**Kick-off memo: locking, angled, rewirable C13 cord connector**

Data-centre installers tell us that server leads get tugged out when someone works in the next rack. They want a female mains cord end that locks by itself in any ordinary C14 inlet, with nothing added to the equipment. They make up leads on site, so it must be rewirable with ordinary screwdrivers. We plan on 200,000 a year.

**Inlet (IEC 60320 C14).** The recess is 24.25 x 16.3 mm and takes a C13 nose of 23 x 15.8 x 18 mm. Pins are 2 x 4 mm; the 4 mm side varies from 3.9 to 4.1. Line and neutral are 14 mm apart and 12 mm long. Earth lies midway, 4 mm off their line, and is 15 mm long.

**Cord.** Three cores of 0.75 to 1.5 mm², sheath 6 to 10 mm. It must leave square to the pins, on the side away from earth, because the cable trays run that way.

**Room.** No more than 60 mm out from the inlet's face, 35 mm wide, and 35 mm deep in the cord's direction. Under 45 g without cord, so that it doesn't load the inlet.

**Forces**
- Hold a 100 N pull on the cord for a minute.
- Unlock with one hand, without tools, at 15 N or less; then withdraw at 50 N or less.
- Survive a 100 N pull on whatever the hand uses to unlock it.

**Electrical and environment.** 10 A, 250 V AC, insulation to IEC 60320, contacts rising no more than 45 K at 12.5 A. Indoor use, IP20, from -5 °C, pins up to 70 °C. Insulating parts must resist ignition.

**Shop.** We are a normal wiring-accessory maker: assembly lines, plastics and rubber moulding, welding and printing in house, with outside suppliers for die casting, turning, wire forming, presswork, plating and catalogue fasteners.

## Design

Positions are from the middle of the mating face: x across, y rearward along the pins, z toward the cord.

## What has to be held, and what has to let go

The 100 N hold and the 50 N withdrawal pull against each other. With friction alone, six contact leaves at a coefficient of 0.3 would need 100 / (6 x 0.3) = 56 N each, and unplugging would then also take 100 N. So the lock must be separate from the contacts, and the hand must be able to switch it off.

## 1. Grip the earth pin

The inlet offers only its recess and pins. A hook or wire bail needs something on the equipment to catch, which the brief rules out. Gripping a live pin would make the lock live, next to a part that the hand moves. The earth pin is the safe one.

A screw or cam could clamp it, but the user would have to remember to tighten it. A tilting plate with a window locks by itself: the pin pushes it toward upright on the way in and drags it into more lean on the way out.

- The plate rocks on its foot, 4.85 mm from the pin's axis. Its window is 4.14 mm high with a 0.7 mm land.
- On a 4 mm pin it bites at 8°: 4.14 cos 8° - 0.7 sin 8° = 4.0. On pins of 4.1 and 3.9 it bites at 3° and 12°. It rests at 16.7°, so all three are caught.
- At 8° the biting edges lie 1.27 mm apart along the pin. It locks itself above a friction of 1.27 / (2 x 4.85) = 0.13; on a 3.9 pin this is 0.16.
- The worst stress is beside the window's lower end. Bending is 100 N x 2.75 mm = 275 N·mm on two webs 1.2 wide and 1 thick, or 690 MPa. On a 4.1 pin the wedge force adds about 220 MPa of tension. That calls for spring-hard 301 stainless. The sum of 910 MPa is close to the 965 MPa or so at which full-hard 301 yields, and the window's 0.1 mm corners raise it locally. The margin must be worked out before release, and the plate thickened if there is none.

## 2. Unlock with the pull that unplugs

Two side buttons would fit in 35 mm, but they need ramps to turn a squeeze into a 3.2 mm draw, and a hand that merely holds the body would unlock it. A collar drawn backward uses the motion that the hand makes anyway.

- The collar draws a rod by its post, and the rod draws the plate's tail. Standing the plate upright takes 10.65 x tan 16.7° = 3.2 mm. The collar travels 3.6 mm; the rest takes up tilt and give.
- Its rails meet the ends of the shell's grooves at 3.6 mm, before the rod stops at 3.7 mm. This is meant to spare the post, but the 0.1 mm between the stops is no more than the shell's tolerance alone. The tolerance chain and the give at 100 N must be worked out, and the rod's stop and the end of the cover's slot set further back if the gap can close.
- The collar's window is 3.7 mm longer than the post, so an entering pin can move the rod without moving the collar.
- One spring returns rod, plate and collar: 0.4 mm 304 wire, 13 active coils, 3.4 N at rest and 6.2 N at full stroke. It is then 7.3 mm long, against 6 mm solid.

## 3. Turn the corner inside 60 mm

A straight housing would need 27 mm behind the inlet's face for the terminals, about 8 mm for a clamp and some 35 mm for a 10 mm cord to bend: 70 mm. So the housing itself turns the corner.

Splitting it into left and right halves would divide the cord's saddle, so the cord couldn't be clamped before the housing is closed. Instead the shell holds head, clamp and cord, and a cover closes the inside of the bend. The seam runs along the sides, then steps up at 45°, so two screws in the bend pull both legs of it shut.

The head is a separate nose that takes the contacts from behind. Keys on its sides sit in notches across the seam and pass the cord's pull into both halves: 100 N on about 13 mm² is 8 MPa.

## 4. Three terminals in a 27 mm body

Cages 5.6 mm wide, side by side at the pins' 7 mm pitch, would leave 1.4 mm between them. Setting the earth terminal 8 mm further back leaves room for walls, and puts it nearest the cord, so its core keeps slack.

Each contact is one piece of 0.8 mm C260 brass, from sprung leaves to terminal tail. The tail is 3.3 x 0.8 mm and carries 10 / 2.64 = 3.8 A/mm². An M3 screw stands on the tail and draws a brass cage upward, which presses the core against the tail's underside. The screw never turns on the strands.

All three contacts grip at the same depth, so the longer earth pin makes first.

## 5. One clamp for 6 and 10 mm cords

A bar with a tooth presses the sheath between two saddle ribs. The gap runs from 3 to 7.5 mm. On a 10 mm cord the 13 mm screws still enter their bosses by 13 - 2.5 - 4.5 = 6 mm. The clamp works with the cover off, so a core can't be pulled during wiring.

## Making 200,000 a year

- **Shell, cover:** moulded in flame-retardant PA6, 1.8 mm walls, drawn along the 45° screws. Slides form the shell's notches, grooves and windows.
- **Nose, carrier, clamp bar:** moulded in flame-retardant PA6 with 30% glass, for stiffness under the lock, terminals and clamp. The nose is drawn along the pins, with chambers that widen rearward.
- **Collar, rod:** moulded in red flame-retardant polycarbonate, so the user sees what to pull.
- **Contacts:** progressive die, then tin. The earth contact uses a wider strip for its longer tail.
- **Cages:** sawn from drawn C360 bar, drilled, tapped, broached and nickel plated.
- **Lock plate:** pierced and blanked, window land shaved square. It isn't tumbled, as the edges must bite.
- **Return spring:** coiled from 304 stainless wire, with closed ends.
- **Bought:** M3x6 slotted set screws; 2.6x13 and 2.6x16 screws that form their own threads in plastic.

## Assembly, from the pins outward

1. Drop the cages into the carrier, push the contacts' tails through from the front and start the terminal screws.
2. Hook the plate into the rod's notch and add the spring. Slide this set into the nose from behind.
3. Push the loaded carrier in until it snaps.
4. Lower the head into the shell until it latches.
5. Fit the clamp bar and its screws.
6. Slide the collar onto the cover, lower both over the rod's post and snap the rails into the shell.
7. Drive the housing screws. Test continuity, insulation, locking and release.

## Check against the brief

| Target | Verdict |
|---|---|
| Fits C14 | Met: 23 x 15.8 x 18 mm at the root, smaller at the face |
| 60 mm out from the inlet | Met: 50 mm |
| 35 mm wide, 35 mm deep | Met: 31 and 30.5 mm |
| Under 45 g | Met: 37 g |
| Hold 100 N for a minute | To be tested; a 3.9 mm pin slips below a friction of 0.16, and the plate's webs are the most stressed place |
| Unlock with one hand, no tools, at 15 N | One hand and no tools: met. Force to be tested; the spring takes 6.2 N, friction and freeing the bite come on top |
| Withdraw at 50 N | To be tested; at an estimated 9 N a leaf, 6 x 9 x 0.3 = 16 N |
| 100 N on the collar | To be tested; 100 N on two rail ends of 1.7 mm² is 29 MPa |
| 45 K at 12.5 A, insulation, ignition, IP20, temperature range | To be tested |
| Cords and cores | Cores met: 1.5 mm² strands measure 1.8 mm at most, in a way of 2.3 x 2 mm. Fit of a 10 mm sheath not shown, as the opening is 10 mm too; grip to be tested |
| Cord square to the pins, away from earth | Met: the opening faces that way |
| Ordinary screwdrivers | Met: every screw has a slot |

Trade-offs and open points:

- The window is only 0.04 mm taller than a 4.1 mm pin, so plate, rod and seat need close tolerances.
- The bite will mark the earth pin. Whether that is allowed on the installers' equipment is still to be asked of the buyer.
- Live and earth contacts are 1.8 mm apart in a straight line, with a wall between; the paths round the walls must be measured against IEC 60320 before release, and the walls extended where they fall short.
- A 10 mm cord has no play in the 10 mm opening. The opening must grow by the tolerances of sheath and mouldings.
- Over a thick cord the clamp screws' heads stand in the cover's way. It goes on about 0.8 mm forward and slides home as its screws tighten; a 1 mm gap behind the shoulder allows this.

design.py (build123d, millimetres) builds the pieces and their assembly, and ends with product, the parts list, where each made piece names the folder of its shop programs. Its other words: bodies: what moves as one, the first standing still; joins: how the copies of a body hold; joints: a tree, each at 0 in the pose drawn; stops: copies that meet at the end of a range; couples: gears, screws, belts and cables; followers: pushed along until they touch; springs: their two ends; order: each copy with the way it comes from, and how far; show: about six seconds of the product at work; stands: false if it is held, hung or bolted down; yearly: how many are made in a year; spec: the ratings, loads, sizes and flows of such a product; tools: tool points with their payload; tolerances: datums, sizes and fits that matter, by piece.

FILE: design.py
"""Angled, rewirable C13 cord connector that locks on the inlet's earth pin."""
from math import radians, tan

from build123d import *

# The head and the housing are drawn about the middle of that face: x across, y along the pins, z toward the cord.
DRAFT, PLAY, EDGE_R = 0.6, 0.1, 0.3

# Nose: IEC 60320 C13, 23 x 15.8 x 18, for C14 pins of 2 x 4, 14 apart, earth 4 off
NOSE_W, NOSE_H, NOSE_L = 23, 15.8, 18
NOSE_R, CHAMFER_W, CHAMFER_H, CHAMFER_R = 3.7, 5.7, 5, 2.5
POLE_X, LIVE_Z, EARTH_Z = 7, 2, -2
POLES = [(-POLE_X, LIVE_Z), (POLE_X, LIVE_Z), (0, EARTH_Z)]
SLOT_W, SLOT_H = 2.6, 5.2
FLANGE_W, FLANGE_H, LAND_STEP, FLANGE_Y, BODY_Y = 26.6, 19.5, 0.4, 18.7, 19.8
FACE_T, NECK_END, NECK_W = 1.4, 29, 22.8
CHEEK_X, CHEEK_END = 10.2, 43.5  # the neck's sides run on past the live terminals, to where the screws shut the housing on them
CELL_W, CELL_TOP, CELL_DRAFT, LOCK_FLOOR = 5.1, 3.5, 0.5, -6.85  # contact and lock chambers
CORING_X, CORING_TOP, CORING_H = 4.3, -3, 4.3
CHAMFER_CORING = [(4.6, -3.3), (9, -3.3), (4.6, -7.1)]
KEY_Y, KEY_END, KEY_H = 31, 34.5, 2.2  # keys across the seam carry the pull into both halves
LATCH_X, LATCH_Y, LATCH_END, LATCH_H = 12.2, 22.8, 26.2, 1.5

# Housing; a crown is the side outline along which a half's section is swept
BODY_W, BODY_TOP, BODY_BOTTOM, BODY_R, LEAN = 27, 9.3, -10.5, 3, 1.5
SEAM_Z, SEAM_Y, SEAM_CUT, SEAM_R = -1.5, 58, 6, 2.5
SEAM = [(SEAM_Y - SEAM_CUT, SEAM_Z, SEAM_R), (SEAM_Y, SEAM_Z + SEAM_CUT, SEAM_R)]
END_Z, END_R, COVER_SLOPE, SHELL_SLOPE, CORD_D = 20, 2.8, 3, 6, 10
END_RAKE = 46  # beside the cord, the shell's end wall thickens inward along the line of draw
COVER_CROWN, COVER_BEND = [(NOSE_L, BODY_TOP), (47.8, BODY_TOP), (49.3, 24)], 3
SHELL_CROWN, SHELL_BEND = [(NOSE_L, BODY_BOTTOM), (58.8, BODY_BOTTOM), (70, 0.7), (63.4, 24)], 13
WALL, CORD_LAND, LIP_T, LIP_H, LIP_Y, LIP_END = 1.8, 1.2, 0.8, 1.2, 36.5, 50
SCREW_X, SCREW_SEAT, RECESS_D = 9.7, 9.3, 6
BOSS_D, PILOT_D, PILOT_DEPTH, CLEARANCE_D, CUP_D, CUP_T = 5.2, 2.15, 8.2, 2.9, 8, 1.4
DIAGONAL = Plane((0, SEAM_Y - SEAM_CUT / 2, SEAM_Z + SEAM_CUT / 2), (1, 0, 0), (0, -1, 1))

# Collar
COLLAR_W, COLLAR_TOP, COLLAR_R, COLLAR_GAP = 31, 11.5, 5.3, 0.2
COLLAR_Y, WEB_END, WING_END, WING_TOP, WING_TIP, WING_R = 18.6, 27.8, 35.2, 3.8, -9, 2.2
GRIPS, GRIP_Y, GRIP_PITCH, GRIP_TOP, GRIP_R, GRIP_DEPTH = 4, 26.9, 3.4, 2, 1.2, 0.3
TIP_L, TIP_TUCK, TIP_LAND, TIP_R, CROWN_R = 1.8, 0.25, 0.7, 10, 100
WINDOW_W, WINDOW_END = 3.8, 26.6
# The rails run in the shell, under the fingers; their ends are the stops that take the hand's force
RAIL_X, RAIL_TOP, RAIL_H, RAIL_END = 12.6, -5, 2.2, 30.8

# Lock
ROD_W, ROD_H, ROD_Z, ROD_GAP = 6, 2.7, 3.8, 0.1
POST_W, POST_END = 3.6, 22.9
STROKE, PLATE_LEAN, PIVOT_Y, PIVOT_Z = 3.6, 16.7, 5, -6.85
THROW = (ROD_Z - PIVOT_Z) * tan(radians(PLATE_LEAN))  # stands the plate upright; the rest of the stroke takes up the collar's tilt and give
ROD_STROKE = STROKE + PLAY  # the collar stops first, which spares the post
PLATE_T, PLATE_W, PLATE_SHOULDER, PLATE_TIP, PLATE_TAIL_W = 1, 4.9, 10.4, 11.8, 2.8
# The window bites with a land at each end, wide enough to gauge from. On pins of 4.1, 4 and 3.9 the plate leans 3, 8 and 12 degrees,
# the biting edges lie 0.9, 1.3 and 1.55 apart along the pin, and it locks itself from a friction of 0.09, 0.13 and 0.16
BITE_W, BITE_H, BITE_R, BITE_LAND, BITE_RELIEF = 2.5, 4.14, 0.1, 0.7, 35
BITE_Y = EARTH_Z - PIVOT_Z - 0.03  # the land rises as the plate leans
NOTCH_Y, NOTCH_L = PIVOT_Y - THROW, 1.2
SPRING_D, SPRING_WIRE, SPRING_COILS, SPRING_FREE, SPRING_L, SPRING_Y = 3.2, 0.4, 13, 15.3, 11, 6  # 3.4 to 6.2 N
SPIGOT_D, SPIGOT_L, BRIDGE_Y = 2.1, 2, 18

# Contacts and terminals
# A contact's channel is guided by its chamber, and its leaves flare as wide as the slot, so that no pin meets a leaf's end
STRIP, STRIP_R, CONTACT_W, CONTACT_H, LEAF_H, TAIL_DROP, TAIL_W = 0.8, 0.7, 5.2, 6.2, 4.6, 3.4, 3.3
CHANNEL_Y, SHORT_WALL, LONG_WALL, RELIEF = 18.8, 23, 26.5, 0.8
LIVE_SHOULDER, EARTH_SHOULDER = 2.4, 3.3
LEAF_X = (CONTACT_W - STRIP) / 2
LEAF = [(LEAF_X, CHANNEL_Y), (LEAF_X, 17.6), (1, 7.8), (1.65, 6.7)]  # a 1.3 throat: 9 N a leaf on the 2 mm pin, and 0.2 left to the wall
# Rising cage: the screw stands on the contact's tail and draws the cage up, whose floor presses the core against the tail's underside
CAGE_W, CAGE_H, CAGE_L, CAGE_FLOOR = 5.6, 7.5, 5.4, 1.2
CORE_W, CORE_H = 2.3, 2  # the way in under the tail, for cores of 0.75 to 1.5 mm2
CAGE_WINDOW = (TAIL_W + PLAY, CORE_H + STRIP + PLAY)  # no strand passes beside the tail
TAIL_SLOT = (TAIL_W + 2 * PLAY, STRIP + 2 * PLAY)
CARRIER_W = 2 * (CHEEK_X - PLAY)
STEM_W, STEM_Y, BULKHEAD, BARRIER, BAY_L, STAGGER = 9.4, 40, 1.6, 1.2, CAGE_L + 2 * PLAY, 8
LIVE_Y = NECK_END + BULKHEAD + BAY_L / 2
EARTH_Y = LIVE_Y + STAGGER  # nearest the cord, so that the earth core has slack
CARRIER_END = EARTH_Y + BAY_L / 2 + BARRIER
TERMINALS = [(x, LIVE_Y if x else EARTH_Y, z - TAIL_DROP) for x, z in POLES]
CARRIER_FLOOR, CARRIER_WAIST = BODY_BOTTOM + WALL + 2 * PLAY, EARTH_Z - TAIL_DROP - PLAY
ARM_X, ARM_T, ARM_H, ARM_Z, BARB, BARB_Y, BARB_L, BARB_H = 10, 1, 2.6, -5.6, 0.55, 22, 1.9, 2.3
BARB_WINDOW = (ARM_Z - ARM_H / 2 - 2 * PLAY, ARM_Z + ARM_H / 2 + 2 * PLAY)
STOPS, STOP_PITCH, STOP_T, STOP_H = 2, 6.8, 1.2, 2.7  # ribs behind the carrier take the pins' push

# Cord clamp: the bar's tooth presses sheaths of 6 to 10 down to between 3 and 7.5, over two ribs; run right down it leaves 70% of a 6 mm cord's section
CLAMP = Plane(DIAGONAL.location * Pos(0, 6.4, 2))  # in the bend, beyond the housing screws
CLAMP_X, CLAMP_PILOT_DEPTH, SADDLE_R, SADDLE_DEPTH, SADDLE_T, SADDLE_PITCH = 7.6, 11, 5, 3, 1, 3
BAR_W, BAR_EAR, BAR_H, BAR_ARCH, BAR_ARCH_R, BAR_CROWN_R = 5.2, 2.5, 4.4, 0.8, 8, 2.7
TOOTH_TIP, TOOTH_FLANK = 0.8, 20

# Screws: diameter, length, head diameter, head height
HOUSING_SCREW = (2.6, 16, 4.9, 2.15)
CLAMP_SCREW = (2.6, 13, 4.9, 2.15)
SET_D, SET_L, SET_POINT, SET_SLOT_W, SET_SLOT_H = 3, 6, 0.5, 0.5, 1  # ISO 4766 terminal screw

BODY_H, BODY_MID = BODY_TOP - BODY_BOTTOM, (BODY_TOP + BODY_BOTTOM) / 2
NECK_H = BODY_H - 2 * (WALL + PLAY)
SHELL_Y = BODY_Y + 2 * PLAY
COVER_Y = BODY_Y + 1  # over a thick cord the cover comes down forward of its place, past the clamp screws' heads
GROOVE_END, GROOVE_Z = RAIL_END + STROKE, (RAIL_TOP - RAIL_H - PLAY, RAIL_TOP + PLAY)
SIDES = (-1, 1)


def across(y):
    """The cross section at y, facing the inlet."""
    return Plane.XZ.offset(-y)


def outline(*corners):
    """A polygon; a corner's third number is its radius."""
    with BuildSketch(mode=Mode.PRIVATE) as sketch:
        Polygon([c[:2] for c in corners], align=None)
        for u, v, *radius in corners:
            if radius:
                fillet(sketch.vertices().sort_by_distance((u, v, 0))[0], radius[0])
    return sketch.sketch


def both_sides(*corners):
    """A symmetric polygon from the corners of its right half."""
    return outline(*corners, *[(-u, *rest) for u, *rest in reversed(corners)])


def span(u0, u1, v0, v1, *radius):
    return outline((u0, v0, *radius), (u1, v0, *radius), (u1, v1, *radius), (u0, v1, *radius))


def folded(points, thickness, radius):
    """The edge of a strip that is bent along its middle line."""
    with BuildSketch(mode=Mode.PRIVATE) as sketch:
        with BuildLine():
            FilletPolyline(points, radius=radius + thickness / 2)
        trace(line_width=thickness)
    return sketch.sketch


def lip(depth, over):
    """The side of the cover's locating lip, or of its rebate in the shell."""
    y0, y1 = LIP_Y - over, LIP_END + over
    return outline((y0, SEAM_Z), (y1, SEAM_Z), (y1, SEAM_Z - depth), (y0 + 1.5 * depth, SEAM_Z - depth))


def key(over=0):
    """The side of a key of the nose, or of its notch in shell and cover."""
    end, top = KEY_END + over, SEAM_Z + KEY_H + over
    return outline((KEY_Y, SEAM_Z - KEY_H), (end, SEAM_Z - KEY_H), (end, SEAM_Z), (KEY_END - 1.1 * KEY_H, top), (KEY_Y, top))


def elbow(side, wall=0):
    """The outer form of the cover (side 1) or the shell (-1), or the room within its wall; it runs on past the seam."""
    crown, bend = (COVER_CROWN, COVER_BEND) if side > 0 else (SHELL_CROWN, SHELL_BEND)
    top = crown[0][1]
    rim = top - side * 12.8
    half = lambda z: BODY_W / 2 - wall - side * (z - SEAM_Z) * tan(radians(LEAN))
    land, slope = (wall, -COVER_SLOPE) if side > 0 else (0.4 * wall, END_RAKE) if wall else (0, SHELL_SLOPE)
    end = Plane((0, SEAM_Y, END_Z - land), (1, 0, 0), (0, tan(radians(slope)), 1))
    with BuildPart(mode=Mode.PRIVATE) as form:
        with BuildLine(Plane.YZ) as path:
            FilletPolyline(crown, radius=bend)
        with BuildSketch(across(NOSE_L)):
            add(both_sides((half(rim), rim), (half(top - side * wall), top - side * wall, BODY_R - wall)))
        sweep(path=path.wire())
        split(bisect_by=end, keep=Keep.BOTTOM)
        edges = form.faces().filter_by(end).sort_by(Axis.Z)[-1].edges().sort_by(Axis.Y, reverse=side > 0)
        fillet(edges[1:], END_R - wall)
    return form.part


def c13_outline():
    w, h = NOSE_W / 2, NOSE_H / 2
    return both_sides((w - CHAMFER_W, -h, CHAMFER_R), (w, CHAMFER_H - h, CHAMFER_R), (w, h, NOSE_R))


def seat(z):
    """The y of the slope on which the lock plate lies at rest."""
    return PIVOT_Y - (z - PIVOT_Z) * tan(radians(PLATE_LEAN))


def cheek_room():
    """The room between the nose's cheeks."""
    half = lambda y: CHEEK_X + (y - NECK_END) * tan(radians(DRAFT))
    with BuildPart(mode=Mode.PRIVATE) as room:
        with BuildSketch():
            add(both_sides((half(BODY_Y), BODY_Y), (half(CHEEK_END), CHEEK_END)))
        extrude(amount=BODY_H, both=True)
    return room.part


def make_nose():
    channel = ROD_W / 2 + ROD_GAP
    with BuildPart() as nose:
        # Cheeks with their keys and latches, and the neck between them
        with BuildSketch(across(BODY_Y)), Locations((0, BODY_MID)):
            RectangleRounded(NECK_W, NECK_H, BODY_R - WALL)
        extrude(amount=BODY_Y - CHEEK_END)
        with BuildSketch(Plane.YZ):
            add(key())
        extrude(amount=FLANGE_W / 2, both=True)
        with BuildSketch(across(LATCH_Y)):
            add(both_sides((NECK_W / 2 - PLAY, RAIL_TOP - LATCH_H), (LATCH_X, RAIL_TOP - 0.3), (LATCH_X, RAIL_TOP)))
        extrude(amount=LATCH_Y - LATCH_END)
        add(cheek_room(), mode=Mode.SUBTRACT)
        with BuildSketch(across(BODY_Y)), Locations((0, BODY_MID)):
            Rectangle(2 * CHEEK_X + 0.6, NECK_H - 2 * PLAY)
        extrude(amount=BODY_Y - NECK_END, taper=DRAFT)
        # Shoulder, a little lower than the cover so that the returning collar can't catch on it
        with BuildSketch(across(FLANGE_Y)), Locations((0, BODY_MID)):
            RectangleRounded(FLANGE_W, FLANGE_H, BODY_R)
        extrude(amount=FLANGE_Y - BODY_Y, taper=DRAFT)
        with BuildSketch(across(FLANGE_Y)), Locations((0, BODY_MID)):
            RectangleRounded(FLANGE_W - 2 * LAND_STEP, BODY_H - 2 * LAND_STEP, BODY_R - LAND_STEP)
        extrude(amount=FLANGE_Y - NOSE_L)
        fillet(nose.edges().group_by(Axis.Y)[0], EDGE_R)
        # C13 boss
        with BuildSketch(across(NOSE_L)):
            add(c13_outline())
        extrude(amount=NOSE_L, taper=DRAFT)
        fillet(nose.edges().group_by(Axis.Y)[0], EDGE_R)
        fillet(nose.faces().filter_by_position(Axis.Y, NOSE_L - 0.01, NOSE_L + 0.01)[0].inner_wires().edges(), EDGE_R)
        # Chambers for the contacts, the lock and the rod, and coring beside them
        with BuildSketch(across(FACE_T)):
            with Locations(POLES[:2]):
                add(span(-CELL_W / 2, CELL_W / 2, -SLOT_H / 2, CELL_TOP, 0.3))
            add(span(-CELL_W / 2, CELL_W / 2, LOCK_FLOOR, ROD_Z))
            add(span(-channel, channel, ROD_Z - ROD_GAP, ROD_Z + ROD_H + ROD_GAP))
            for s in SIDES:
                add(outline(*[(s * x, z, 0.5) for x, z in CHAMFER_CORING]))
        extrude(amount=FACE_T - NECK_END, taper=-CELL_DRAFT, mode=Mode.SUBTRACT)
        # Coring of the neck, and the way for the rod's post
        with BuildSketch(across(NECK_END)):
            for s in SIDES:
                add(span(s * CORING_X, s * (ARM_X + 0.15), CORING_TOP - CORING_H, CORING_TOP, 0.5))
        extrude(amount=NECK_END - BODY_Y, taper=DRAFT, mode=Mode.SUBTRACT)
        with BuildSketch(across(BODY_Y)), Locations((0, ROD_Z + ROD_H)):
            Rectangle(2 * (channel + (BODY_Y - FACE_T) * tan(radians(CELL_DRAFT))), ROD_H)
        extrude(amount=BODY_Y - NECK_END, taper=-CELL_DRAFT, mode=Mode.SUBTRACT)
        # Beds whose front ends stop the live contacts' floors and the earth contact's shoulder
        with BuildSketch(across(NECK_END)), Locations(POLES[:2]):
            add(span(-CELL_W / 2 - PLAY, CELL_W / 2 + PLAY, -TAIL_DROP - 2 * PLAY, 0))
        extrude(amount=NECK_END - CHANNEL_Y + 2 * PLAY, taper=DRAFT, mode=Mode.SUBTRACT)
        with BuildSketch(across(NECK_END)), Locations((0, EARTH_Z - TAIL_DROP)):
            add(span(0, EARTH_SHOULDER + 0.2, -0.3, STRIP + 0.2))
        extrude(amount=NECK_END - SHORT_WALL - RELIEF + 2 * PLAY, taper=DRAFT, mode=Mode.SUBTRACT)
        # Sloping seat for the lock plate's foot
        low, high = LOCK_FLOOR - 0.3, EARTH_Z - SLOT_H / 2 - 0.2
        with BuildSketch(Plane.YZ):
            add(outline((1, low), (seat(low), low), (seat(high), high), (1, high)))
        extrude(amount=CELL_W / 2 + 0.3, both=True)
        # Pin slots, the window for the rod's tip, and windows for the carrier's barbs
        with BuildSketch(across(FACE_T)):
            with Locations(POLES):
                Rectangle(SLOT_W, SLOT_H)
            add(span(-channel, channel, ROD_Z - ROD_GAP, ROD_Z + ROD_H + ROD_GAP))
        extrude(amount=FACE_T, mode=Mode.SUBTRACT)
        for s in SIDES:
            with BuildSketch(Plane.YZ.offset(s * (ARM_X - ARM_T))):
                add(span(BODY_Y, BARB_Y + 2 * PLAY, *BARB_WINDOW))
            extrude(amount=s * 3, mode=Mode.SUBTRACT)
    return nose.part


def tail_slots():
    """The ways for the contacts' tails through the carrier's bulkhead."""
    with BuildPart(mode=Mode.PRIVATE) as slots:
        for x, y, z in TERMINALS:
            with BuildSketch(across(NECK_END)), Locations((x, z)):
                Rectangle(*TAIL_SLOT, align=(Align.CENTER, Align.MIN))
            extrude(amount=-BULKHEAD - 0.2)
    return slots.part


def make_carrier():
    bay, way = CAGE_W / 2 + PLAY, TAIL_W / 2 + 2 * PLAY
    with BuildPart() as carrier:
        for z in (CARRIER_FLOOR, BODY_TOP - WALL - 2 * PLAY):
            with BuildSketch(Plane.XY.offset(CARRIER_WAIST)):
                add(both_sides((CARRIER_W / 2, NECK_END - 1), (CARRIER_W / 2, STEM_Y), (STEM_W / 2, STEM_Y), (STEM_W / 2, CARRIER_END)))
            extrude(amount=z - CARRIER_WAIST, taper=DRAFT)
        split(bisect_by=across(NECK_END), keep=Keep.BOTTOM)
        for x, y, z in TERMINALS:
            low, rear = z - CORE_H - CAGE_FLOOR, y + BAY_L / 2
            pockets = [
                (low, span(-bay - (x < 0), bay + (x > 0), y - BAY_L / 2, rear)),  # the cage's bay; the nose's cheeks shut the outer two
                (z - PLAY, span(-way, way, y if x else NECK_END + BULKHEAD, CARRIER_END + 1)),  # the tail lies on ledges at both ends
                (z - CORE_H, span(-CORE_W / 2, CORE_W / 2, y, CARRIER_END + 1)),  # the bare core
                (low, span(PLAY - way, way - PLAY, rear + BARRIER + PLAY, CARRIER_END + 1))]  # its insulation
            for level, pocket in pockets:
                with BuildSketch(Plane.XY.offset(level)), Locations((x, 0)):
                    add(pocket)
                extrude(amount=BODY_H, taper=-DRAFT, mode=Mode.SUBTRACT)
            # Coring from below
            with BuildSketch(Plane.XY.offset((low if x else z - PLAY) - BARRIER)), Locations((x, NECK_END + BULKHEAD)):
                RectangleRounded(2 * way, STAGGER if x else STAGGER - BARRIER, 0.5, align=(Align.CENTER, Align.MIN))
            extrude(amount=-BODY_H, taper=-DRAFT, mode=Mode.SUBTRACT)
        add(tail_slots(), mode=Mode.SUBTRACT)
        # Finger that closes the pocket behind the lock plate's foot
        with BuildSketch(across(NECK_END)):
            add(span(-PLATE_W / 2 - 0.2, PLATE_W / 2 + 0.2, LOCK_FLOOR - PLAY, EARTH_Z - TAIL_DROP))
        extrude(amount=NECK_END - PIVOT_Y - PLATE_T - 2 * PLAY, taper=DRAFT)
        # Spring seat, and the rod's rear stop
        with BuildSketch(across(NECK_END)), Locations((0, ROD_Z)):
            Circle(SPRING_D / 2)
        extrude(amount=NECK_END - SPRING_Y - SPRING_L, taper=DRAFT)
        with BuildSketch(across(SPRING_Y + SPRING_L)), Locations((0, ROD_Z)):
            Circle(SPIGOT_D / 2)
        extrude(amount=SPIGOT_L, taper=5)
        with BuildSketch(across(NECK_END)):
            add(span(-ROD_W / 2, ROD_W / 2, ROD_Z + 1, ROD_Z + ROD_H))
        extrude(amount=NECK_END - POST_END - ROD_STROKE)
        # Snap arms
        for s in SIDES:
            with BuildSketch(across(NECK_END)), Locations((s * (ARM_X - ARM_T / 2), ARM_Z)):
                Rectangle(ARM_T, ARM_H)
            extrude(amount=NECK_END - BARB_Y + BARB_L, taper=DRAFT)
            with BuildSketch(Plane.XY.offset(ARM_Z)):
                add(outline(*[(s * (ARM_X + x), BARB_Y - y) for x, y in [(-0.2, 0), (BARB, 0), (BARB, 0.5), (-0.2, BARB_L)]]))
            extrude(amount=BARB_H / 2, both=True)
    return carrier.part


def cord_way():
    """The cord's trough from its opening through the shell's end wall, along the back of the bend."""
    back = Vector(0, *SHELL_CROWN[2]) - Vector(0, *SHELL_CROWN[3])
    with BuildPart(mode=Mode.PRIVATE) as way:
        with BuildSketch(Plane.XY.offset(END_Z - CORD_LAND)) as mouth, Locations((0, SEAM_Y)):
            Circle(CORD_D / 2)
        extrude(amount=2 * CORD_LAND)
        extrude(mouth.sketch, amount=back.length / 3, dir=back)
    return way.part

def make_shell():
    bosses = ((DIAGONAL, SCREW_X, PILOT_DEPTH), (CLAMP, CLAMP_X, CLAMP_PILOT_DEPTH))
    stop_y, stop_z = CARRIER_END + 2 * PLAY, BODY_BOTTOM + WALL + STOP_H
    with BuildPart() as inside:  # the cord's saddle, bosses, and the carrier's stops
        with BuildSketch(CLAMP.offset(-0.3)), GridLocations(0, SADDLE_PITCH, 1, 2):
            Rectangle(2 * CLAMP_X, SADDLE_T)
        extrude(amount=-13, taper=-DRAFT)
        with Locations(CLAMP.offset(SADDLE_R - SADDLE_DEPTH)):
            Cylinder(SADDLE_R, 2 * SADDLE_PITCH, rotation=(90, 0, 0), mode=Mode.SUBTRACT)
        for plane, x, depth in bosses:
            with BuildSketch(plane), GridLocations(2 * x, 0, 2, 1):
                Circle(BOSS_D / 2)
            extrude(amount=-13, taper=-DRAFT)
        with BuildSketch(*[Plane.YZ.offset(place.position.X) for place in GridLocations(STOP_PITCH, 0, STOPS, 1)]):
            add(outline((stop_y, BODY_BOTTOM), (stop_y + 5.3, BODY_BOTTOM), (stop_y + 0.6, stop_z), (stop_y, stop_z)))
        extrude(amount=STOP_T / 2, both=True)
    with BuildPart() as shell:
        add(elbow(-1))
        add(elbow(-1, WALL), mode=Mode.SUBTRACT)
        with BuildSketch(Plane.YZ):
            add(outline((SHELL_Y, -15), (SHELL_Y, SEAM_Z), *SEAM, (SEAM_Y, 25), (75, 25), (75, -15)))
            add(key(2 * PLAY), mode=Mode.SUBTRACT)
        extrude(amount=BODY_W, both=True, mode=Mode.INTERSECT)
        add(cord_way(), mode=Mode.SUBTRACT)
        add(inside.part & elbow(-1, WALL / 2))
        for s in SIDES:
            # Rebate for the cover's lip
            with BuildSketch(Plane.YZ.offset(s * (BODY_W / 2 - WALL + LIP_T + PLAY))):
                add(lip(LIP_H + 0.2, 0.3))
            extrude(amount=-s * WALL, mode=Mode.SUBTRACT)
            # Groove for the collar's rail, and the bevel that leads it over the rim
            floor = s * (RAIL_X - COLLAR_GAP)
            with BuildSketch(across(BODY_Y)):
                add(span(floor, s * BODY_W, *GROOVE_Z))
            extrude(amount=BODY_Y - GROOVE_END, mode=Mode.SUBTRACT)
            with BuildSketch(across(BODY_Y)):
                add(outline((floor, SEAM_Z), (floor + s * WALL, SEAM_Z), (floor + s * WALL, SEAM_Z - 1.2 * WALL)))
            extrude(amount=BODY_Y - KEY_Y, mode=Mode.SUBTRACT)
        # Windows for the nose's latches
        with BuildSketch(Plane.YZ):
            add(span(LATCH_Y - 0.2, LATCH_END + 0.2, RAIL_TOP - LATCH_H, GROOVE_Z[1]))
        extrude(amount=BODY_W, both=True, mode=Mode.SUBTRACT)
        # Half sleeves keep the cores off the screws and carry the cover's cups
        with BuildSketch(DIAGONAL):
            with GridLocations(2 * SCREW_X, 0, 2, 1):
                Circle(BOSS_D / 2)
                Circle(CLEARANCE_D / 2, mode=Mode.SUBTRACT)
            Rectangle(2 * SCREW_X + 1.4, 2 * BOSS_D, mode=Mode.INTERSECT)
        extrude(amount=SCREW_SEAT - CUP_T, taper=DRAFT)
        for plane, x, depth in bosses:
            with BuildSketch(plane), GridLocations(2 * x, 0, 2, 1):
                Circle(PILOT_D / 2)
            extrude(amount=-depth, taper=DRAFT, mode=Mode.SUBTRACT)
    return shell.part


def post_slot():
    """The way for the rod's post through the cover, under the collar's web."""
    with BuildPart(mode=Mode.PRIVATE) as slot:
        with BuildSketch(Plane.XY.offset(BODY_TOP - WALL)):
            add(both_sides((POST_W / 2 + 0.4, BODY_Y), (POST_W / 2 + 0.25, POST_END + ROD_STROKE + PLAY)))
        extrude(amount=WALL)
    return slot.part


def make_cover():
    with BuildPart() as inside:  # cups under the screw heads
        with BuildSketch(DIAGONAL.offset(SCREW_SEAT - CUP_T)), GridLocations(2 * SCREW_X, 0, 2, 1):
            Circle(CUP_D / 2)
        extrude(amount=6, taper=-1)
        chamfer(inside.faces().sort_by(Axis(DIAGONAL.location))[:2].edges(), CUP_T - 0.2)
    with BuildPart() as cover:
        add(elbow(1))
        add(elbow(1, WALL) - inside.part, mode=Mode.SUBTRACT)
        with BuildSketch(Plane.YZ):  # it runs under the collar, which holds its front to the shell and unclips for wiring
            add(outline((COVER_Y, 25), (COVER_Y, SEAM_Z), *SEAM, (SEAM_Y, 25)))
            add(key(2 * PLAY), mode=Mode.SUBTRACT)
        extrude(amount=BODY_W, both=True, mode=Mode.INTERSECT)
        add(post_slot(), mode=Mode.SUBTRACT)
        for s in SIDES:
            with BuildSketch(Plane.YZ.offset(s * (BODY_W / 2 - WALL + LIP_T))):
                add(lip(LIP_H, 0))
            extrude(amount=-s * (LIP_T - PLAY))
        with Locations((0, SEAM_Y, END_Z)):
            Cylinder(CORD_D / 2, 3 * WALL, mode=Mode.SUBTRACT)
        with BuildSketch(DIAGONAL.offset(SCREW_SEAT)), GridLocations(2 * SCREW_X, 0, 2, 1):
            Circle(RECESS_D / 2 - PLAY)
        extrude(amount=7, taper=-2, mode=Mode.SUBTRACT)
        with BuildSketch(DIAGONAL.offset(SCREW_SEAT)), GridLocations(2 * SCREW_X, 0, 2, 1):
            Circle(CLEARANCE_D / 2)
        extrude(amount=-CUP_T, mode=Mode.SUBTRACT)
    return cover.part


def post_outline(width, end):
    """A D, round toward the face."""
    with BuildSketch(mode=Mode.PRIVATE) as sketch:
        with Locations((0, BODY_Y + width / 2)):
            Circle(width / 2)
        split(bisect_by=across(BODY_Y + width / 2))
        add(span(-width / 2, width / 2, BODY_Y + width / 2, end))
    return sketch.sketch


def collar_room():
    """The room for the body between the wings."""
    with BuildPart(mode=Mode.PRIVATE) as room:
        with BuildSketch(across(COLLAR_Y)):
            add(both_sides((FLANGE_W / 2 + COLLAR_GAP + 0.25, -14), (FLANGE_W / 2 + COLLAR_GAP, BODY_TOP + COLLAR_GAP, BODY_R + COLLAR_GAP)))
        extrude(amount=-WING_END, taper=-DRAFT)
    return room.part


def make_collar():
    lean = lambda z: abs(z - GRIP_TOP) * tan(radians(DRAFT))
    w, inner, knee = COLLAR_W / 2, FLANGE_W / 2 + COLLAR_GAP, WING_TIP + TIP_L
    with BuildPart() as collar:
        with BuildSketch(across(NOSE_L)):
            add(both_sides((w - TIP_TUCK, WING_TIP), (w - lean(knee), knee, TIP_R), (w, GRIP_TOP, CROWN_R), (w - lean(COLLAR_TOP), COLLAR_TOP, COLLAR_R)))
        extrude(amount=-WING_END)
        with BuildSketch(Plane.YZ):
            add(outline((COLLAR_Y + lean(12), 12), (COLLAR_Y, GRIP_TOP, CROWN_R), (COLLAR_Y + lean(WING_TIP), WING_TIP), (WING_END - 0.2, WING_TIP, WING_R),
                        (WING_END, WING_TOP, WING_R), (WEB_END, WING_TOP, 2), (WEB_END - 0.15, 12)))
        extrude(amount=COLLAR_W, both=True, mode=Mode.INTERSECT)
        fillet([e for e in collar.edges() if abs(e.center().X) > 1 or e.center().Z > BODY_TOP], EDGE_R)
        add(collar_room(), mode=Mode.SUBTRACT)
        # Lead-in at the wings' tips, and the grip grooves
        with BuildSketch(across(NOSE_L)):
            add(both_sides((w - TIP_TUCK - TIP_LAND, WING_TIP), (inner - 0.5, knee)))
        extrude(amount=-WING_END, mode=Mode.SUBTRACT)
        with BuildSketch(Plane.XY.offset(GRIP_TOP)), Locations((0, GRIP_Y)), GridLocations(COLLAR_W + 2 * (GRIP_R - GRIP_DEPTH), GRIP_PITCH, 2, GRIPS):
            Circle(GRIP_R)
        extrude(amount=WING_TIP - GRIP_TOP - 1, taper=-DRAFT, mode=Mode.SUBTRACT)
        # The window is longer than the post, so that an entering pin moves the rod without the collar
        with BuildSketch(Plane.XY.offset(COLLAR_TOP)):
            add(post_outline(WINDOW_W, WINDOW_END))
        extrude(amount=BODY_TOP - COLLAR_TOP, mode=Mode.SUBTRACT)
        # Rails that snap into the shell
        with BuildSketch(across(BODY_Y)):
            for s in SIDES:
                add(outline((s * (inner + 0.5), RAIL_TOP), (s * RAIL_X, RAIL_TOP), (s * RAIL_X, RAIL_TOP - RAIL_H, EDGE_R), (s * (inner + 0.5), RAIL_TOP - RAIL_H)))
        extrude(amount=BODY_Y - RAIL_END)
    return collar.part


def make_rod():  # its tip lies in the face and its post in the collar
    trough, top = SPRING_D / 2 + PLAY, ROD_Z + ROD_H
    with BuildPart() as rod:
        with BuildSketch(Plane.XY.offset(ROD_Z)):
            add(both_sides((ROD_W / 2, 0, 0.3), (ROD_W / 2, POST_END)))
            add(span(-trough - PLAY, trough + PLAY, SPRING_Y, BRIDGE_Y), mode=Mode.SUBTRACT)
        extrude(amount=ROD_H)
        # The notch's front leans with the plate, so that its lower edge draws the tail
        with BuildSketch(Plane.YZ):
            add(outline((NOTCH_Y, ROD_Z), (NOTCH_Y + NOTCH_L, ROD_Z), (NOTCH_Y + NOTCH_L, top), (seat(top), top)))
        extrude(amount=PLATE_TAIL_W / 2 + 0.2, both=True, mode=Mode.SUBTRACT)
        with BuildSketch(across(POST_END)), Locations((0, ROD_Z)):
            Circle(trough)
        extrude(amount=POST_END - SPRING_Y - SPRING_L, mode=Mode.SUBTRACT)
        with BuildSketch(across(SPRING_Y)), Locations((0, ROD_Z)):
            Circle(trough)
        extrude(amount=1.5)
        with BuildSketch(across(SPRING_Y)), Locations((0, ROD_Z)):
            Circle(SPIGOT_D / 2)
        extrude(amount=-SPIGOT_L, taper=5)
        with BuildSketch(Plane.XY.offset(ROD_Z + ROD_H)):
            add(post_outline(POST_W, POST_END))
        extrude(amount=COLLAR_TOP - ROD_Z - ROD_H, taper=DRAFT)
        chamfer(rod.edges().group_by(Axis.Z)[-1], 0.2)
    return rod.part


PLATE_HALF = [(PLATE_W / 2, 0, 0.4), (PLATE_W / 2, PLATE_SHOULDER, 0.4), (PLATE_TAIL_W / 2, PLATE_SHOULDER, 0.4), (PLATE_TAIL_W / 2, PLATE_TIP, 0.4)]


def make_lock_plate():  # on the edge of its foot, on which it rocks
    with BuildPart() as plate:
        with BuildSketch():
            add(both_sides(*PLATE_HALF))
            with Locations((0, BITE_Y)):
                RectangleRounded(BITE_W, BITE_H, BITE_R, mode=Mode.SUBTRACT)
        extrude(amount=PLATE_T)
        # The window's ends are relieved from the front, which leaves the land and leads the pin in
        depth = PLATE_T - BITE_LAND
        with BuildSketch(Plane.YZ), Locations((BITE_Y, 0)):
            add(both_sides((BITE_H / 2 + depth * tan(radians(BITE_RELIEF)), 0), (BITE_H / 2 - BITE_LAND * tan(radians(BITE_RELIEF)), PLATE_T)))
        extrude(amount=BITE_W / 2, both=True, mode=Mode.SUBTRACT)
    return plate.part


def make_spring():
    with BuildPart() as spring:
        with BuildSketch():
            Circle(SPRING_D / 2)
            Circle(SPRING_D / 2 - SPRING_WIRE, mode=Mode.SUBTRACT)
        extrude(amount=SPRING_L)
    return spring.part


def tail_outline(terminal_y, shoulder):
    """A contact's flat floor: the channel's base, the shoulder and the tail."""
    base, tail, end = CONTACT_W / 2 - STRIP - STRIP_R, TAIL_W / 2, terminal_y + BAY_L / 2 + BARRIER
    return [(base, CHANNEL_Y), (base, SHORT_WALL + RELIEF), (shoulder, SHORT_WALL + RELIEF), (shoulder, NECK_END - 1.5), (LIVE_SHOULDER - PLAY, NECK_END),
            (tail, NECK_END), (tail, end - 0.3), (tail - 0.3, end), (0.3 - tail, end), (-tail, end - 0.3), (-tail, LONG_WALL + RELIEF), (-base, LONG_WALL + RELIEF), (-base, CHANNEL_Y)]


def make_contact(terminal_y=LIVE_Y, shoulder=LIVE_SHOULDER):  # on the underside of its tail
    with BuildPart() as contact:
        with BuildSketch():
            add(outline(*tail_outline(terminal_y, shoulder)))
        extrude(amount=STRIP)
        for s, end in zip(SIDES, (LONG_WALL, SHORT_WALL)):
            with BuildSketch(across(end)):
                add(folded([(0, STRIP / 2), (s * LEAF_X, STRIP / 2), (s * LEAF_X, CONTACT_H)], STRIP, STRIP_R))
            extrude(amount=end - CHANNEL_Y)
            with BuildSketch(Plane.XY.offset(CONTACT_H - LEAF_H)):
                add(folded([(s * x, y) for x, y in LEAF], STRIP, STRIP_R))
            extrude(amount=LEAF_H)
    return contact.part


def make_earth_contact():
    return make_contact(EARTH_Y, EARTH_SHOULDER)


def make_cage():  # on the floor of its window
    with BuildPart() as cage:
        with BuildSketch(Plane.XZ):
            add(span(-CAGE_W / 2, CAGE_W / 2, -CAGE_FLOOR, CAGE_H - CAGE_FLOOR))
            Rectangle(*CAGE_WINDOW, align=(Align.CENTER, Align.MIN), mode=Mode.SUBTRACT)
        extrude(amount=CAGE_L / 2, both=True)
        with Locations((0, 0, CAGE_H - CAGE_FLOOR)):
            Hole(SET_D / 2, CAGE_H - CAGE_FLOOR - CORE_H)
    return cage.part


def bar_arch():
    """The hollow under the clamp bar; it is crowned, so that the cord bends round it."""
    centre = BAR_ARCH - BAR_ARCH_R
    with BuildPart(mode=Mode.PRIVATE) as arch:
        with BuildSketch(Plane.YZ):
            add(span(-BAR_W, BAR_W, centre, BAR_ARCH + BAR_CROWN_R))
            with Locations((0, BAR_ARCH + BAR_CROWN_R)):
                Circle(BAR_CROWN_R, mode=Mode.SUBTRACT)
        revolve(axis=Axis((0, 0, centre), (0, 1, 0)))
    return arch.part


def make_clamp_bar():
    end = CLAMP_X + BAR_W / 2
    with BuildPart() as bar:
        with BuildSketch(Plane.XZ):
            add(both_sides((end, 0), (end, BAR_EAR), (5, BAR_EAR), (4.8, BAR_H, 1.5)))
        extrude(amount=BAR_W, both=True)
        add(bar_arch(), mode=Mode.SUBTRACT)
        with BuildSketch():
            Rectangle(2 * SADDLE_R, TOOTH_TIP)
        extrude(amount=2 * BAR_ARCH, taper=-TOOTH_FLANK)
        with BuildSketch():
            SlotCenterToCenter(2 * CLAMP_X, BAR_W)
        extrude(amount=BAR_H, taper=1, mode=Mode.INTERSECT)
        with GridLocations(2 * CLAMP_X, 0, 2, 1):
            Hole(CLEARANCE_D / 2)
    return bar.part


def pan_screw(d, length, head_d, head_h, point=2):
    """A pan head screw with a combined cross and slot."""
    with BuildPart() as screw:
        with BuildSketch(Plane.XZ):
            with BuildLine():
                Polyline((0.3 * head_d, head_h), (0, head_h), (0, -length), (d / 2 - point / 2, -length), (d / 2, point - length), (d / 2, 0), (head_d / 2, 0), (head_d / 2, 0.45 * head_h))
                TangentArc((head_d / 2, 0.45 * head_h), (0.3 * head_d, head_h), tangent=(0, 1))
            make_face()
        revolve(axis=Axis.Z)
        for plane in (Plane.XZ, Plane.YZ):
            with BuildSketch(plane):
                add(both_sides((0.1 * head_d, 0.35 * head_h), (0.3 * head_d, head_h + PLAY)))
            extrude(amount=0.14 * d, both=True, mode=Mode.SUBTRACT)
        with Locations((0, 0, head_h)):
            Box(head_d + 1, 0.24 * d, 0.6 * head_h, mode=Mode.SUBTRACT)
    return screw.part


def make_housing_screw():
    return pan_screw(*HOUSING_SCREW)


def make_clamp_screw():
    return pan_screw(*CLAMP_SCREW)


def make_terminal_screw():  # on its flat point
    with BuildPart() as screw:
        Cylinder(SET_D / 2, SET_L, align=(Align.CENTER, Align.CENTER, Align.MIN))
        chamfer(screw.edges().filter_by(GeomType.CIRCLE), SET_POINT)
        with Locations((0, 0, SET_L)):
            Box(2 * SET_D, SET_SLOT_W, 2 * SET_SLOT_H, mode=Mode.SUBTRACT)
    return screw.part


POSE = Location((0, 0, COLLAR_W / 2), (0, -90, 0))
UP, FRONT, REAR, SLANT = [-1, 0, 0], [0, -1, 0], [0, 1, 0], [-1, -1, 0]


def at(x, y, z):
    return [-z, y, x + COLLAR_W / 2]


def faces_within(band, *points):
    return [{"at": list(point), "place": band} for point in points]


def copies(name, count):
    return [f"{name}-{n + 1}" for n in range(count)]


if __name__ == "__main__":
    contact, cage = make_contact(), make_cage()
    housing_screw, clamp_screw, terminal_screw = make_housing_screw(), make_clamp_screw(), make_terminal_screw()
    assembly = Compound(children=[
        POSE * make_shell(),  # Shell-1
        POSE * make_cover(),  # Cover-1
        POSE * make_nose(),  # Nose-1
        POSE * make_carrier(),  # Contact carrier-1
        POSE * make_collar(),  # Release collar-1
        POSE * make_rod(),  # Release rod-1
        POSE * Location((0, PIVOT_Y, PIVOT_Z), (90 + PLATE_LEAN, 180, 0)) * make_lock_plate(),  # Lock plate-1
        POSE * Location((0, SPRING_Y, ROD_Z), (-90, 0, 0)) * make_spring(),  # Return spring-1
        *[POSE * Pos(x, 0, z) * contact for x, y, z in TERMINALS[:2]],  # Contact
        POSE * Pos(0, 0, EARTH_Z - TAIL_DROP) * make_earth_contact(),  # Earth contact-1
        *[POSE * Pos(x, y, z - CORE_H) * cage for x, y, z in TERMINALS],  # Terminal cage
        *[POSE * Pos(x, y, z + STRIP) * terminal_screw for x, y, z in TERMINALS],  # Terminal screw
        POSE * CLAMP.location * make_clamp_bar(),  # Cord clamp bar-1
        *[POSE * CLAMP.location * Pos(s * CLAMP_X, 0, BAR_EAR) * clamp_screw for s in SIDES],  # Clamp screw
        *[POSE * DIAGONAL.location * Location((s * SCREW_X, 0, SCREW_SEAT), 30) * housing_screw for s in SIDES],  # Housing screw
    ])

BLACK, RED = "#1b1b1d plastic", "#f02a18 plastic"
product = {
    "name": "Locking C13 cord connector, angled, rewirable",
    "yearly": 200000,
    "pieces": {
        "Shell": {"folder": "shell", "material": "PA6 V0", "finish": BLACK},
        "Cover": {"folder": "cover", "material": "PA6 V0", "finish": BLACK},
        "Nose": {"folder": "nose", "material": "PA6-GF30 V0", "finish": BLACK},
        "Contact carrier": {"folder": "carrier", "material": "PA6-GF30 V0", "finish": BLACK},
        "Release collar": {"folder": "collar", "material": "PC V0", "finish": RED},
        "Release rod": {"folder": "rod", "material": "PC V0", "finish": RED},
        "Lock plate": {"folder": "lock_plate", "material": "stainless spring steel 301", "finish": "stainless steel"},
        "Return spring": {"folder": "spring", "material": "stainless steel 304", "finish": "stainless steel"},
        "Contact": {"folder": "contact", "material": "brass C260", "finish": "tin"},
        "Earth contact": {"folder": "earth_contact", "material": "brass C260", "finish": "tin"},
        "Terminal cage": {"folder": "cage", "material": "brass C360", "finish": "nickel"},
        "Cord clamp bar": {"folder": "clamp_bar", "material": "PA6-GF30 V0", "finish": BLACK},
        "Terminal screw": {"bought": "slotted set screw ISO 4766 M3x6", "finish": "zinc steel",
                           "threads": [{"male": True, "d": SET_D, "pitch": 0.5, "from": [0, 0, SET_L], "to": [0, 0, 0]}]},
        "Clamp screw": {"bought": "TAPPING 2.6x13", "finish": "zinc steel"},
        "Housing screw": {"bought": "TAPPING 2.6x16", "finish": "zinc steel"},
    },
    "bodies": {"housing": ["Shell-1"], "collar": ["Release collar-1"], "rod": ["Release rod-1"], "plate": ["Lock plate-1"]},
    # The collar's snap only keeps it on the shell, along which it slides
    "joins": [["Contact carrier-1", "Nose-1", "snap"], ["Release collar-1", "Shell-1", "snap"], ["Nose-1", "Shell-1", "snap"]],
    "joints": [
        {"name": "release", "type": "slide", "on": "housing", "moves": "collar", "at": at(0, POST_END, RAIL_TOP), "axis": REAR, "range": [0, STROKE]},
        {"name": "rod", "type": "slide", "on": "housing", "moves": "rod", "at": at(0, SPRING_Y, ROD_Z), "axis": REAR, "range": [0, ROD_STROKE]},
        # The plate has no pin: it rocks on its foot, between the nose's seat and the carrier's finger
        {"name": "lock", "type": "hinge", "on": "housing", "moves": "plate", "at": at(0, PIVOT_Y, PIVOT_Z), "axis": [0, 0, -1], "range": [0, PLATE_LEAN * ROD_STROKE / THROW]},
    ],
    "stops": [
        {"joint": "release", "at": 0, "between": ["Release collar-1", "Nose-1"]},
        {"joint": "release", "at": STROKE, "between": ["Release collar-1", "Shell-1"]},
        {"joint": "rod", "at": 0, "between": ["Release rod-1", "Nose-1"]},
        {"joint": "rod", "at": ROD_STROKE, "between": ["Release rod-1", "Contact carrier-1"]},
    ],
    "followers": [{"joint": "rod", "between": ["Release rod-1", "Release collar-1"], "toward": -1}],
    "couples": [{"follows": "lock", "drive": "rod", "ratio": PLATE_LEAN / THROW, "between": ["Lock plate-1", "Release rod-1"]}],
    "springs": [{"copy": "Return spring-1", "from": ["rod", at(0, SPRING_Y, ROD_Z)], "to": ["housing", at(0, SPRING_Y + SPRING_L, ROD_Z)]}],

    "order": [
        {"group": "lock", "steps": [
            {"put": ["Release rod-1"]},
            {"put": ["Lock plate-1"], "from": [1, tan(radians(PLATE_LEAN)), 0], "travel": 10},
            {"put": ["Return spring-1"], "from": REAR, "travel": 20}]},
        {"group": "terminals", "steps": [
            {"put": ["Contact carrier-1"]},
            {"put": copies("Terminal cage", 3), "from": UP, "travel": 20},
            {"put": [*copies("Contact", 2), "Earth contact-1"], "from": FRONT, "travel": 45},
            {"put": copies("Terminal screw", 3), "from": UP, "travel": 20}]},
        {"group": "head", "steps": [
            {"put": ["Nose-1"]},
            {"put": ["@lock"], "from": REAR, "travel": 45},
            {"put": ["@terminals"], "from": REAR, "travel": 45}]},
        {"group": "lid", "steps": [
            {"put": ["Cover-1"]},
            {"put": ["Release collar-1"], "from": FRONT, "travel": 20}]},
        {"put": ["Shell-1"]},
        {"put": ["@head"], "from": UP, "travel": 25},
        {"put": ["Cord clamp bar-1"], "from": SLANT, "travel": 25},
        {"put": copies("Clamp screw", 2), "from": SLANT, "travel": 25},
        {"put": ["@lid"], "from": UP, "travel": 30},
        {"put": copies("Housing screw", 2), "from": SLANT, "travel": 25},
    ],
    "show": [{"move": {"release": STROKE}, "seconds": 1.5}, {"move": {"release": 0}, "seconds": 1.5}] * 2,
    "stands": False,  # it hangs in its inlet
    # The faces that set the plate's lean, locked and released, and those that keep the strands under a tail
    "tolerances": {
        "Lock plate": {"datums": [[0, 1, 0], [0, BITE_Y - BITE_H / 2, PLATE_T - BITE_LAND / 2]],
                       "features": faces_within(0.035, (0, BITE_Y + BITE_H / 2, PLATE_T - BITE_LAND / 2))},
        "Nose": {"datums": [[POLE_X, NECK_END, ROD_Z + ROD_H]],
                 "features": faces_within(0.07, (0, seat(PIVOT_Z + 1), PIVOT_Z + 1), (0, BODY_Y, BODY_TOP - 1), (LATCH_X, KEY_Y, SEAM_Z))},
        "Release rod": {"datums": [[ROD_W / 2 - 0.5, BRIDGE_Y, ROD_Z], [0, 0, ROD_Z + 1]],
                        "features": faces_within(0.07, (0, seat(ROD_Z + 1), ROD_Z + 1), (0, NOTCH_Y + NOTCH_L, ROD_Z + 1), (ROD_W / 2 - 0.5, POST_END, ROD_Z + 1))},
        "Release collar": {"datums": [[RAIL_X + 0.4, BODY_Y, RAIL_TOP - 1], [RAIL_X + 0.4, POST_END, RAIL_TOP]],
                           "features": faces_within(0.07, (RAIL_X + 0.4, RAIL_END, RAIL_TOP - 1))},
        "Shell": {"datums": [[LATCH_X, KEY_Y, SEAM_Z - 1]], "features": faces_within(0.1, (RAIL_X + 0.4, GROOVE_END, RAIL_TOP - 1))},
        "Terminal cage": {"datums": [[0, 0, -CAGE_FLOOR], [-CAGE_WINDOW[0] / 2, 0, 1]], "features": faces_within(0.03, (CAGE_WINDOW[0] / 2, 0, 1))},
        **{name: {"datums": [[0, LIVE_Y, 0], [-TAIL_W / 2, LIVE_Y, STRIP / 2]], "features": faces_within(0.035, (TAIL_W / 2, LIVE_Y, STRIP / 2))}
           for name in ("Contact", "Earth contact")},
    },
    "spec": {
        "mates": [["Nose-1", "C13"]],
        "swap": {"pull": REAR, "grip": "Release collar-1", "release": "release", "tools": False},
        "size": [68, 31, 30.5], "grams": 37, "volts": 250, "ip": 20, "celsius": [-5, 70],
        "amps": {name: 10 for name in [*copies("Contact", 2), "Earth contact-1"]},
        "work": [{"drive": "release", "by": "finger", "out": "lock", "travel": PLATE_LEAN * STROKE / THROW}],
        "loads": [
            # The cord's pull enters at the window, from the inlet's earth pin; cocked on that pin, the plate bears it at its foot
            {"on": "Lock plate-1", "newtons": 100, "way": FRONT, "at": at(0, PIVOT_Y, PIVOT_Z)},
            {"joint": "release", "newtons": 100},  # a hand's full pull on the collar, against its stop
        ],
    },
}
